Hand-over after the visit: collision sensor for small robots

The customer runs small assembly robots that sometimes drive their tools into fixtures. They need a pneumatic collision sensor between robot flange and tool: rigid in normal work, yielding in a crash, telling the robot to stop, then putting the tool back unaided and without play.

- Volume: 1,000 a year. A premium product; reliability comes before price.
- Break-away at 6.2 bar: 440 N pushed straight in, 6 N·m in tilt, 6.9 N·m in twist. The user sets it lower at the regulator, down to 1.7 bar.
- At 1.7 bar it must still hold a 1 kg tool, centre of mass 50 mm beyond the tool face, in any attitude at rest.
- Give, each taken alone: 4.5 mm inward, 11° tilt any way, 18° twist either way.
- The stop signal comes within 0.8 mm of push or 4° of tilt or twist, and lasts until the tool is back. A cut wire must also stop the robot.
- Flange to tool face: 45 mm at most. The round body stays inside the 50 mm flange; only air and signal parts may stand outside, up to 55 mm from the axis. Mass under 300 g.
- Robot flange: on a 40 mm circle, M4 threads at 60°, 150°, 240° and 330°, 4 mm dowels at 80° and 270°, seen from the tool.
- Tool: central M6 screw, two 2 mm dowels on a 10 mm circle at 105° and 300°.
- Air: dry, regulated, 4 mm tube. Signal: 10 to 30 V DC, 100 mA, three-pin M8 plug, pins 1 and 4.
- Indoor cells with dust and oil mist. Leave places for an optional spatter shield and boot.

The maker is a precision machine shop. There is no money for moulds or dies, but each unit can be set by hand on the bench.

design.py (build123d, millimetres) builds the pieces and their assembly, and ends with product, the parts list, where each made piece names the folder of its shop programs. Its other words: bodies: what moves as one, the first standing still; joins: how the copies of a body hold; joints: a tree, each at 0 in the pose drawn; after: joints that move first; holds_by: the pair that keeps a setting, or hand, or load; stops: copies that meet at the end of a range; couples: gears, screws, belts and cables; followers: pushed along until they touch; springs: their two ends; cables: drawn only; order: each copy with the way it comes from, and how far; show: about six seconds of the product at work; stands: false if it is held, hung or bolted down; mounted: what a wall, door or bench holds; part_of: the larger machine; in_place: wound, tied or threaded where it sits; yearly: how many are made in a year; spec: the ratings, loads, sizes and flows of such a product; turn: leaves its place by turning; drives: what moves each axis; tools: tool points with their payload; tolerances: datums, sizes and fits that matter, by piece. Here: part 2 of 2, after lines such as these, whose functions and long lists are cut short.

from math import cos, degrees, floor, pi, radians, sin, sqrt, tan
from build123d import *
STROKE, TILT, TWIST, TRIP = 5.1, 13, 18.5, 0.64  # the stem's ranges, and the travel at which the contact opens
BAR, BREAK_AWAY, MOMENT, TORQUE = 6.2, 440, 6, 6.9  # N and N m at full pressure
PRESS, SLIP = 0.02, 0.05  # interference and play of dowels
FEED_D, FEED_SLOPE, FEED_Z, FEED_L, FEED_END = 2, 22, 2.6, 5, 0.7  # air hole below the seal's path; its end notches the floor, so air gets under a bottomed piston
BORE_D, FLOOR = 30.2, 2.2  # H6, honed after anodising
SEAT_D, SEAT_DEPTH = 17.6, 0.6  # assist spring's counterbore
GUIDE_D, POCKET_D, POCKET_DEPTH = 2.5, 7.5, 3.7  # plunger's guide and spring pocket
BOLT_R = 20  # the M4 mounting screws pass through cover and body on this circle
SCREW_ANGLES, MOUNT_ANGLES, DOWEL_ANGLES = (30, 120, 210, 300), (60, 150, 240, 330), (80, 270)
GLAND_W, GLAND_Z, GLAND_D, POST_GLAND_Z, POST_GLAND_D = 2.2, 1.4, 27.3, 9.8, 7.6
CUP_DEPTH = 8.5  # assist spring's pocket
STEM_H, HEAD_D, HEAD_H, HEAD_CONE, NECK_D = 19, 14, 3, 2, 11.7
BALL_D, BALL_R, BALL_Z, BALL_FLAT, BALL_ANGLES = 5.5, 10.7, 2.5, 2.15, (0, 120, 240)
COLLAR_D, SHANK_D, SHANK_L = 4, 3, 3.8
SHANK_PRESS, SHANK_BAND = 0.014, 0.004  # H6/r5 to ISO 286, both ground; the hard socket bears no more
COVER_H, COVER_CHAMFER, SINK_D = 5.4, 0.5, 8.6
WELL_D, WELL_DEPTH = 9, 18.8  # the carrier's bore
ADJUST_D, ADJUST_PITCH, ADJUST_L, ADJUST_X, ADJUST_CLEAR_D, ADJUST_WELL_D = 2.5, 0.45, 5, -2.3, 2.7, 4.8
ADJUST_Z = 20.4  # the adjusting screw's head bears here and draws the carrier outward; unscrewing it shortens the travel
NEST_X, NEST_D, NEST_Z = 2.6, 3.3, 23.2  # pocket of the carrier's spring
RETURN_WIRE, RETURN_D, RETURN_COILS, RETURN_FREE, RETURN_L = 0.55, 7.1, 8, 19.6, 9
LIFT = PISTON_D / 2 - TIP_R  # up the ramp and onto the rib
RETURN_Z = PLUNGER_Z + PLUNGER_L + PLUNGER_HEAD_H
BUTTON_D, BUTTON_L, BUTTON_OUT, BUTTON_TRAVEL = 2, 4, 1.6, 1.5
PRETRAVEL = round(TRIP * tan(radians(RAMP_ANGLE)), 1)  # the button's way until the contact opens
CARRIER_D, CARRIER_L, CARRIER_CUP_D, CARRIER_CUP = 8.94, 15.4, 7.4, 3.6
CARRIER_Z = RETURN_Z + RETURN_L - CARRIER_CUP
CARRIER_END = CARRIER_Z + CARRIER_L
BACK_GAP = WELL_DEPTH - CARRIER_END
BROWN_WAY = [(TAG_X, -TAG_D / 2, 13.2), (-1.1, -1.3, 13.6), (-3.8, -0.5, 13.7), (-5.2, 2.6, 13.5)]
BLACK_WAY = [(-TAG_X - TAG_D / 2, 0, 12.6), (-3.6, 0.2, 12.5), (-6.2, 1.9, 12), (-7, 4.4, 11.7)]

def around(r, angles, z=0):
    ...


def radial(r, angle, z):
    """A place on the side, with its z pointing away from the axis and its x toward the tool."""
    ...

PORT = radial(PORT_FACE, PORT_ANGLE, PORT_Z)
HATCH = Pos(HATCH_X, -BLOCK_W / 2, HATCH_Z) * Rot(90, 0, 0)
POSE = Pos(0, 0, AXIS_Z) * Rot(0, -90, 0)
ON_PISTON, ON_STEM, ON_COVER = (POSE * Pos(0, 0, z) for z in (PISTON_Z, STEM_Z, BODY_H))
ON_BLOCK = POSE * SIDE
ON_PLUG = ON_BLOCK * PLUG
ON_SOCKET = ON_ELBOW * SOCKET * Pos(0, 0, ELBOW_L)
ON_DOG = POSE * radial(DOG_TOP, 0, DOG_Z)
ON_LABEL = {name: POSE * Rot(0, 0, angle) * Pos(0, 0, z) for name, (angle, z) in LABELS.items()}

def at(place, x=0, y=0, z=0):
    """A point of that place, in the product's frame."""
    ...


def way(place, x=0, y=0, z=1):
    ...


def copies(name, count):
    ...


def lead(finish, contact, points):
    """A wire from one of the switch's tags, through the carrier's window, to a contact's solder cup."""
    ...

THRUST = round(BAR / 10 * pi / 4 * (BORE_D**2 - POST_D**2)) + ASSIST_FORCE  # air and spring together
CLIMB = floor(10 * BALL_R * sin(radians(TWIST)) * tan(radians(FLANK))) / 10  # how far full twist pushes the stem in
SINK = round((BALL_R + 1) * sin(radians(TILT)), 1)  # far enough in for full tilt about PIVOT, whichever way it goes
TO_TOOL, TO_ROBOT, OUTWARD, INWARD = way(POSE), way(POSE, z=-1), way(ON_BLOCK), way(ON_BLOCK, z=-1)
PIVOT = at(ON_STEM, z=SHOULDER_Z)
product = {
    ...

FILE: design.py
    "joints": [
        {"name": "compression", "type": "slide", "on": "housing", "moves": "float", "at": PIVOT, "axis": TO_ROBOT, "range": [0, STROKE], "holds_by": "load"},
        # The stem has no fixed pivot: tilting, it rides on one or two balls and the ring's bead, and the piston gives 3.4 to 3.7.
        {"name": "swing", "type": "ball", "on": "float", "moves": "stem", "at": PIVOT, "axis": TO_TOOL,
         "range": {"tilt": [-TILT, TILT], "lean": [-TILT, TILT], "turn": [-TWIST, TWIST]}, "after": {"compression": CLIMB}, "holds_by": "load"},
        {"name": "piston", "type": "slide", "on": "housing", "moves": "piston", "at": at(ON_PISTON, z=GLAND_Z), "axis": TO_ROBOT, "range": [0, STROKE]},
        {"name": "plunger", "type": "slide", "on": "housing", "moves": "plunger", "at": at(ON_BLOCK, z=-POCKET_DEPTH - 1), "axis": OUTWARD, "range": [0, LIFT]},
        # The carrier's spring holds the screw's head on its seat, and the nylon patch keeps it from turning; a screw that backs off
        # opens the contact. Clockwise, the carrier meets the bore's floor. Anticlockwise there is no stop: the range ends where
        # the contact stays open with the stem seated
        {"name": "trip point", "type": "hinge", "on": "housing", "moves": "adjuster", "at": at(ON_BLOCK, ADJUST_X, z=(WELL_DEPTH + ADJUST_Z) / 2), "axis": OUTWARD,
         "range": [-360 * BACK_GAP / ADJUST_PITCH, 360 * PRETRAVEL / ADJUST_PITCH], "holds_by": ["Adjusting screw-1", "Switch block-1"]},
        {"name": "carrier", "type": "slide", "on": "housing", "moves": "carrier", "at": at(ON_BLOCK, z=CARRIER_Z + CARRIER_CUP), "axis": OUTWARD, "range": [-PRETRAVEL, BACK_GAP]},
        {"name": "button", "type": "slide", "on": "carrier", "moves": "button", "at": at(ON_BLOCK, z=1), "axis": OUTWARD, "range": [0, BUTTON_TRAVEL]},
    ],
    "couples": [{"follows": "carrier", "drive": "trip point", "ratio": -ADJUST_PITCH / 360, "between": ["Switch carrier-1", "Adjusting screw-1"]}],
    "followers": [
        {"joint": "compression", "between": ["Ball pin-1", "Cover-1"], "toward": -1},  # the balls climb the cam's flanks
        {"joint": "piston", "between": ["Piston-1", "Stem-1"], "toward": -1},
        {"joint": "plunger", "between": ["Plunger-1", "Piston-1"], "toward": -1},
        {"joint": "button", "between": ["Switch button-1", "Plunger-1"], "toward": -1},
    ],
    "stops": [
        {"joint": "compression", "at": 0, "between": ["Ball pin-1", "Cover-1"]},  # all three balls seat together
        {"joint": "piston", "at": STROKE, "between": ["Piston-1", "Body-1"]},
        {"joint": "carrier", "at": BACK_GAP, "between": ["Switch carrier-1", "Switch block-1"]},
    ],
    "springs": [
        {"copy": "Assist spring-1", "from": ["housing", at(POSE, z=FLOOR - SEAT_DEPTH)], "to": ["piston", at(ON_PISTON, z=CUP_DEPTH)]},
        {"copy": "Plunger spring-1", "from": ["plunger", at(ON_BLOCK, z=RETURN_Z)], "to": ["carrier", at(ON_BLOCK, z=RETURN_Z + RETURN_L)]},
        {"copy": "Carrier spring-1", "from": ["carrier", at(ON_BLOCK, NEST_X, z=CARRIER_END)], "to": ["housing", at(ON_BLOCK, NEST_X, z=NEST_Z)]},
    ],
    # PTFE grease goes on the O-rings, the cylinder, the post, the piston's rim and ramp, and the assist spring. The cam grease goes
    # on the V-grooves, the balls, the stem's shoulder and sole, the ring's bead and the piston's pad; those films aren't drawn
    "order": [
        {"put": ["Body-1"]},
        {"put": ["Assist spring-1"], "from": TO_TOOL, "travel": 30},
        {"group": "piston", "steps": [
            {"put": ["Piston-1"]},
            {"put": ["Piston ring-1"], "from": TO_ROBOT, "travel": 6},
            {"put": ["Post ring-1"], "from": TO_TOOL, "travel": 6}]},
        {"put": ["@piston"], "from": TO_TOOL, "travel": 25},
        {"put": ["Dog screw-1"], "from": way(ON_DOG), "travel": 14},  # with the piston held down: in until it touches, then back one turn
        {"group": "stem", "steps": [
            {"put": ["Stem-1"]},
            *[{"put": [pin], "from": way(POSE * radial(0, a, 0)), "travel": 6} for pin, a in zip(copies("Ball pin", 3), BALL_ANGLES)],
            {"put": ["Cam grease-1"], "from": TO_ROBOT, "travel": 10}]},
        {"put": ["@stem"], "from": TO_TOOL, "travel": 10},
        {"group": "cover", "steps": [
            {"put": ["Cover-1"]},
            {"put": copies("Cover dowel", 2), "from": TO_TOOL, "travel": 10},
            {"put": ["Cover ring-1"], "from": TO_ROBOT, "travel": 10}]},
        {"put": ["@cover"], "from": TO_TOOL, "travel": 22},
        {"put": copies("Cover screw", 4), "from": TO_TOOL, "travel": 14},
        {"put": ["Clearance ring-1"], "from": TO_TOOL, "travel": 15},  # set against the seated stem before its locker cures
        {"put": ["Plunger-1"], "from": OUTWARD, "travel": 10},
        {"group": "carrier", "steps": [
            {"put": ["Switch carrier-1"]},
            {"put": ["Switch-1", "Switch button-1"], "from": INWARD, "travel": 14}]},  # without leads
        {"group": "block", "steps": [
            {"put": ["Switch block-1"]},
            {"put": copies("Block dowel", 2), "from": INWARD, "travel": 6},
            {"put": ["Carrier spring-1"], "from": INWARD, "travel": 26},
            {"put": ["@carrier"], "from": INWARD, "travel": 26},
            {"put": ["Adjusting screw-1"], "from": OUTWARD, "travel": 12},
            # The plug comes with its two leads on. They pass straight through to the hatch, and are cut and soldered to the tags there
            {"put": ["Plug shell-1", "Plug insert-1", *copies("Plug contact", 3)], "from": way(ON_PLUG), "travel": 10},
            {"put": ["Hatch plug-1"], "from": way(ON_BLOCK * HATCH), "travel": 6},
            {"put": ["Block ring-1"], "from": INWARD, "travel": 5},
            {"put": ["Plunger spring-1"], "from": INWARD, "travel": 12}]},
        {"put": ["@block"], "from": OUTWARD, "travel": 8},
        {"put": copies("Block screw", 2), "from": OUTWARD, "travel": 32},
        {"put": ["Stopper-1"], "from": OUTWARD, "travel": 5},  # once the trip point is set
        {"put": ["Tamper seal-1"], "in_place": "poured"},
        *[{"put": [film], "from": way(place, 1, 0, 0), "travel": 8} for film, place in ON_LABEL.items()],
        {"put": ["Elbow stud-1", "Elbow body-1", "Elbow collet-1", "Elbow release-1"], "from": way(POSE * PORT), "travel": 8},
    ],
    # The only drive is the air piston with its spring, which seats and resets the stem on all its axes.
    # No controller moves it, and no speed is rated: the reset speed is an estimate
    "drives": [{"joint": "piston", "by": ["Body-1", "Piston-1"], "rated": BREAK_AWAY, "peak": THRUST, "speed": 100}],
    "tools": [{"on": "Stem-1", "at": at(ON_STEM, z=STEM_H), "payload_kg": 1}],
    # Air: 1.7 to 6.2 bar from the robot's regulator, through a 4 mm tube, the elbow and the port to the room under the piston.
    # Signal: the controller's stop input, 10 to 30 V DC and 100 mA at most, on pin 1 of the M8 plug; the brown lead to the
    # normally closed switch; the black lead back to pin 4. Pin 3 is free. The input limits the current. There is no other rail, motor or board.
    "cables": [
        lead("brown plastic", 0, BROWN_WAY),
        lead("black plastic", 1, BLACK_WAY),
    ],
    "show": [
        {"move": {"compression": STROKE}, "seconds": 0.7},
        {"move": {"compression": 0}, "seconds": 0.4},
        {"move": {"swing.turn": TWIST}, "seconds": 0.6},
        {"move": {"swing.turn": 0}, "seconds": 0.4},
        {"move": {"swing.turn": -TWIST}, "seconds": 0.6},
        {"move": {"swing.turn": 0}, "seconds": 0.4},
        {"move": {"swing.lean": TILT}, "seconds": 0.6},
        {"move": {"swing.lean": 0}, "seconds": 0.4},
        {"move": {"compression": SINK, "swing.tilt": TILT}, "seconds": 0.5},
        {"move": {"compression": SINK, "swing.tilt": 0, "swing.lean": -TILT}, "seconds": 0.6},
        {"move": {"compression": SINK, "swing.tilt": -TILT, "swing.lean": 0}, "seconds": 0.6},
        {"move": {"compression": 0, "swing.tilt": 0}, "seconds": 0.4},
    ],
    "tolerances": {
        "Ball pin": {"features": [{"at": [(SHANK_D + SHANK_PRESS) / 2, 0, -SHANK_L / 2], "size": [-SHANK_BAND, 0]}]},
        # The dowel holes are reamed, and lie outside the hardened zone
        "Cover": {"features": [{"at": at(Pos(p)), "size": [0, PRESS]} for p in around(BOLT_R, DOWEL_ANGLES, COVER_H / 2)]},
    },
    "stands": False,
    "mounted": ["Body-1"],
    "part_of": "robot arm",
    "spec": {
        "grams": 250,
        "volts": 24,
        "mates": [["Body-1", "M5"], ["Body-1", f"PCD {2 * BOLT_R}"], ["Stem-1", "M6"]],
        "loads": [
            {"on": "Stem-1", "newtons": BREAK_AWAY, "way": TO_ROBOT, "at": at(ON_STEM, z=STEM_H)},
            {"joint": "swing.tilt", "newton_metres": MOMENT},
            {"joint": "swing.turn", "newton_metres": TORQUE},
            {"in": "Body-1", "bar": BAR},
        ],
        "flows": [{"of": "air", "bar": BAR, "in": at(ON_SOCKET), "out": at(POSE, x=BORE_D / 2 - 3, z=FLOOR + STROKE / 2), "bore": FEED_D}],
    },
}
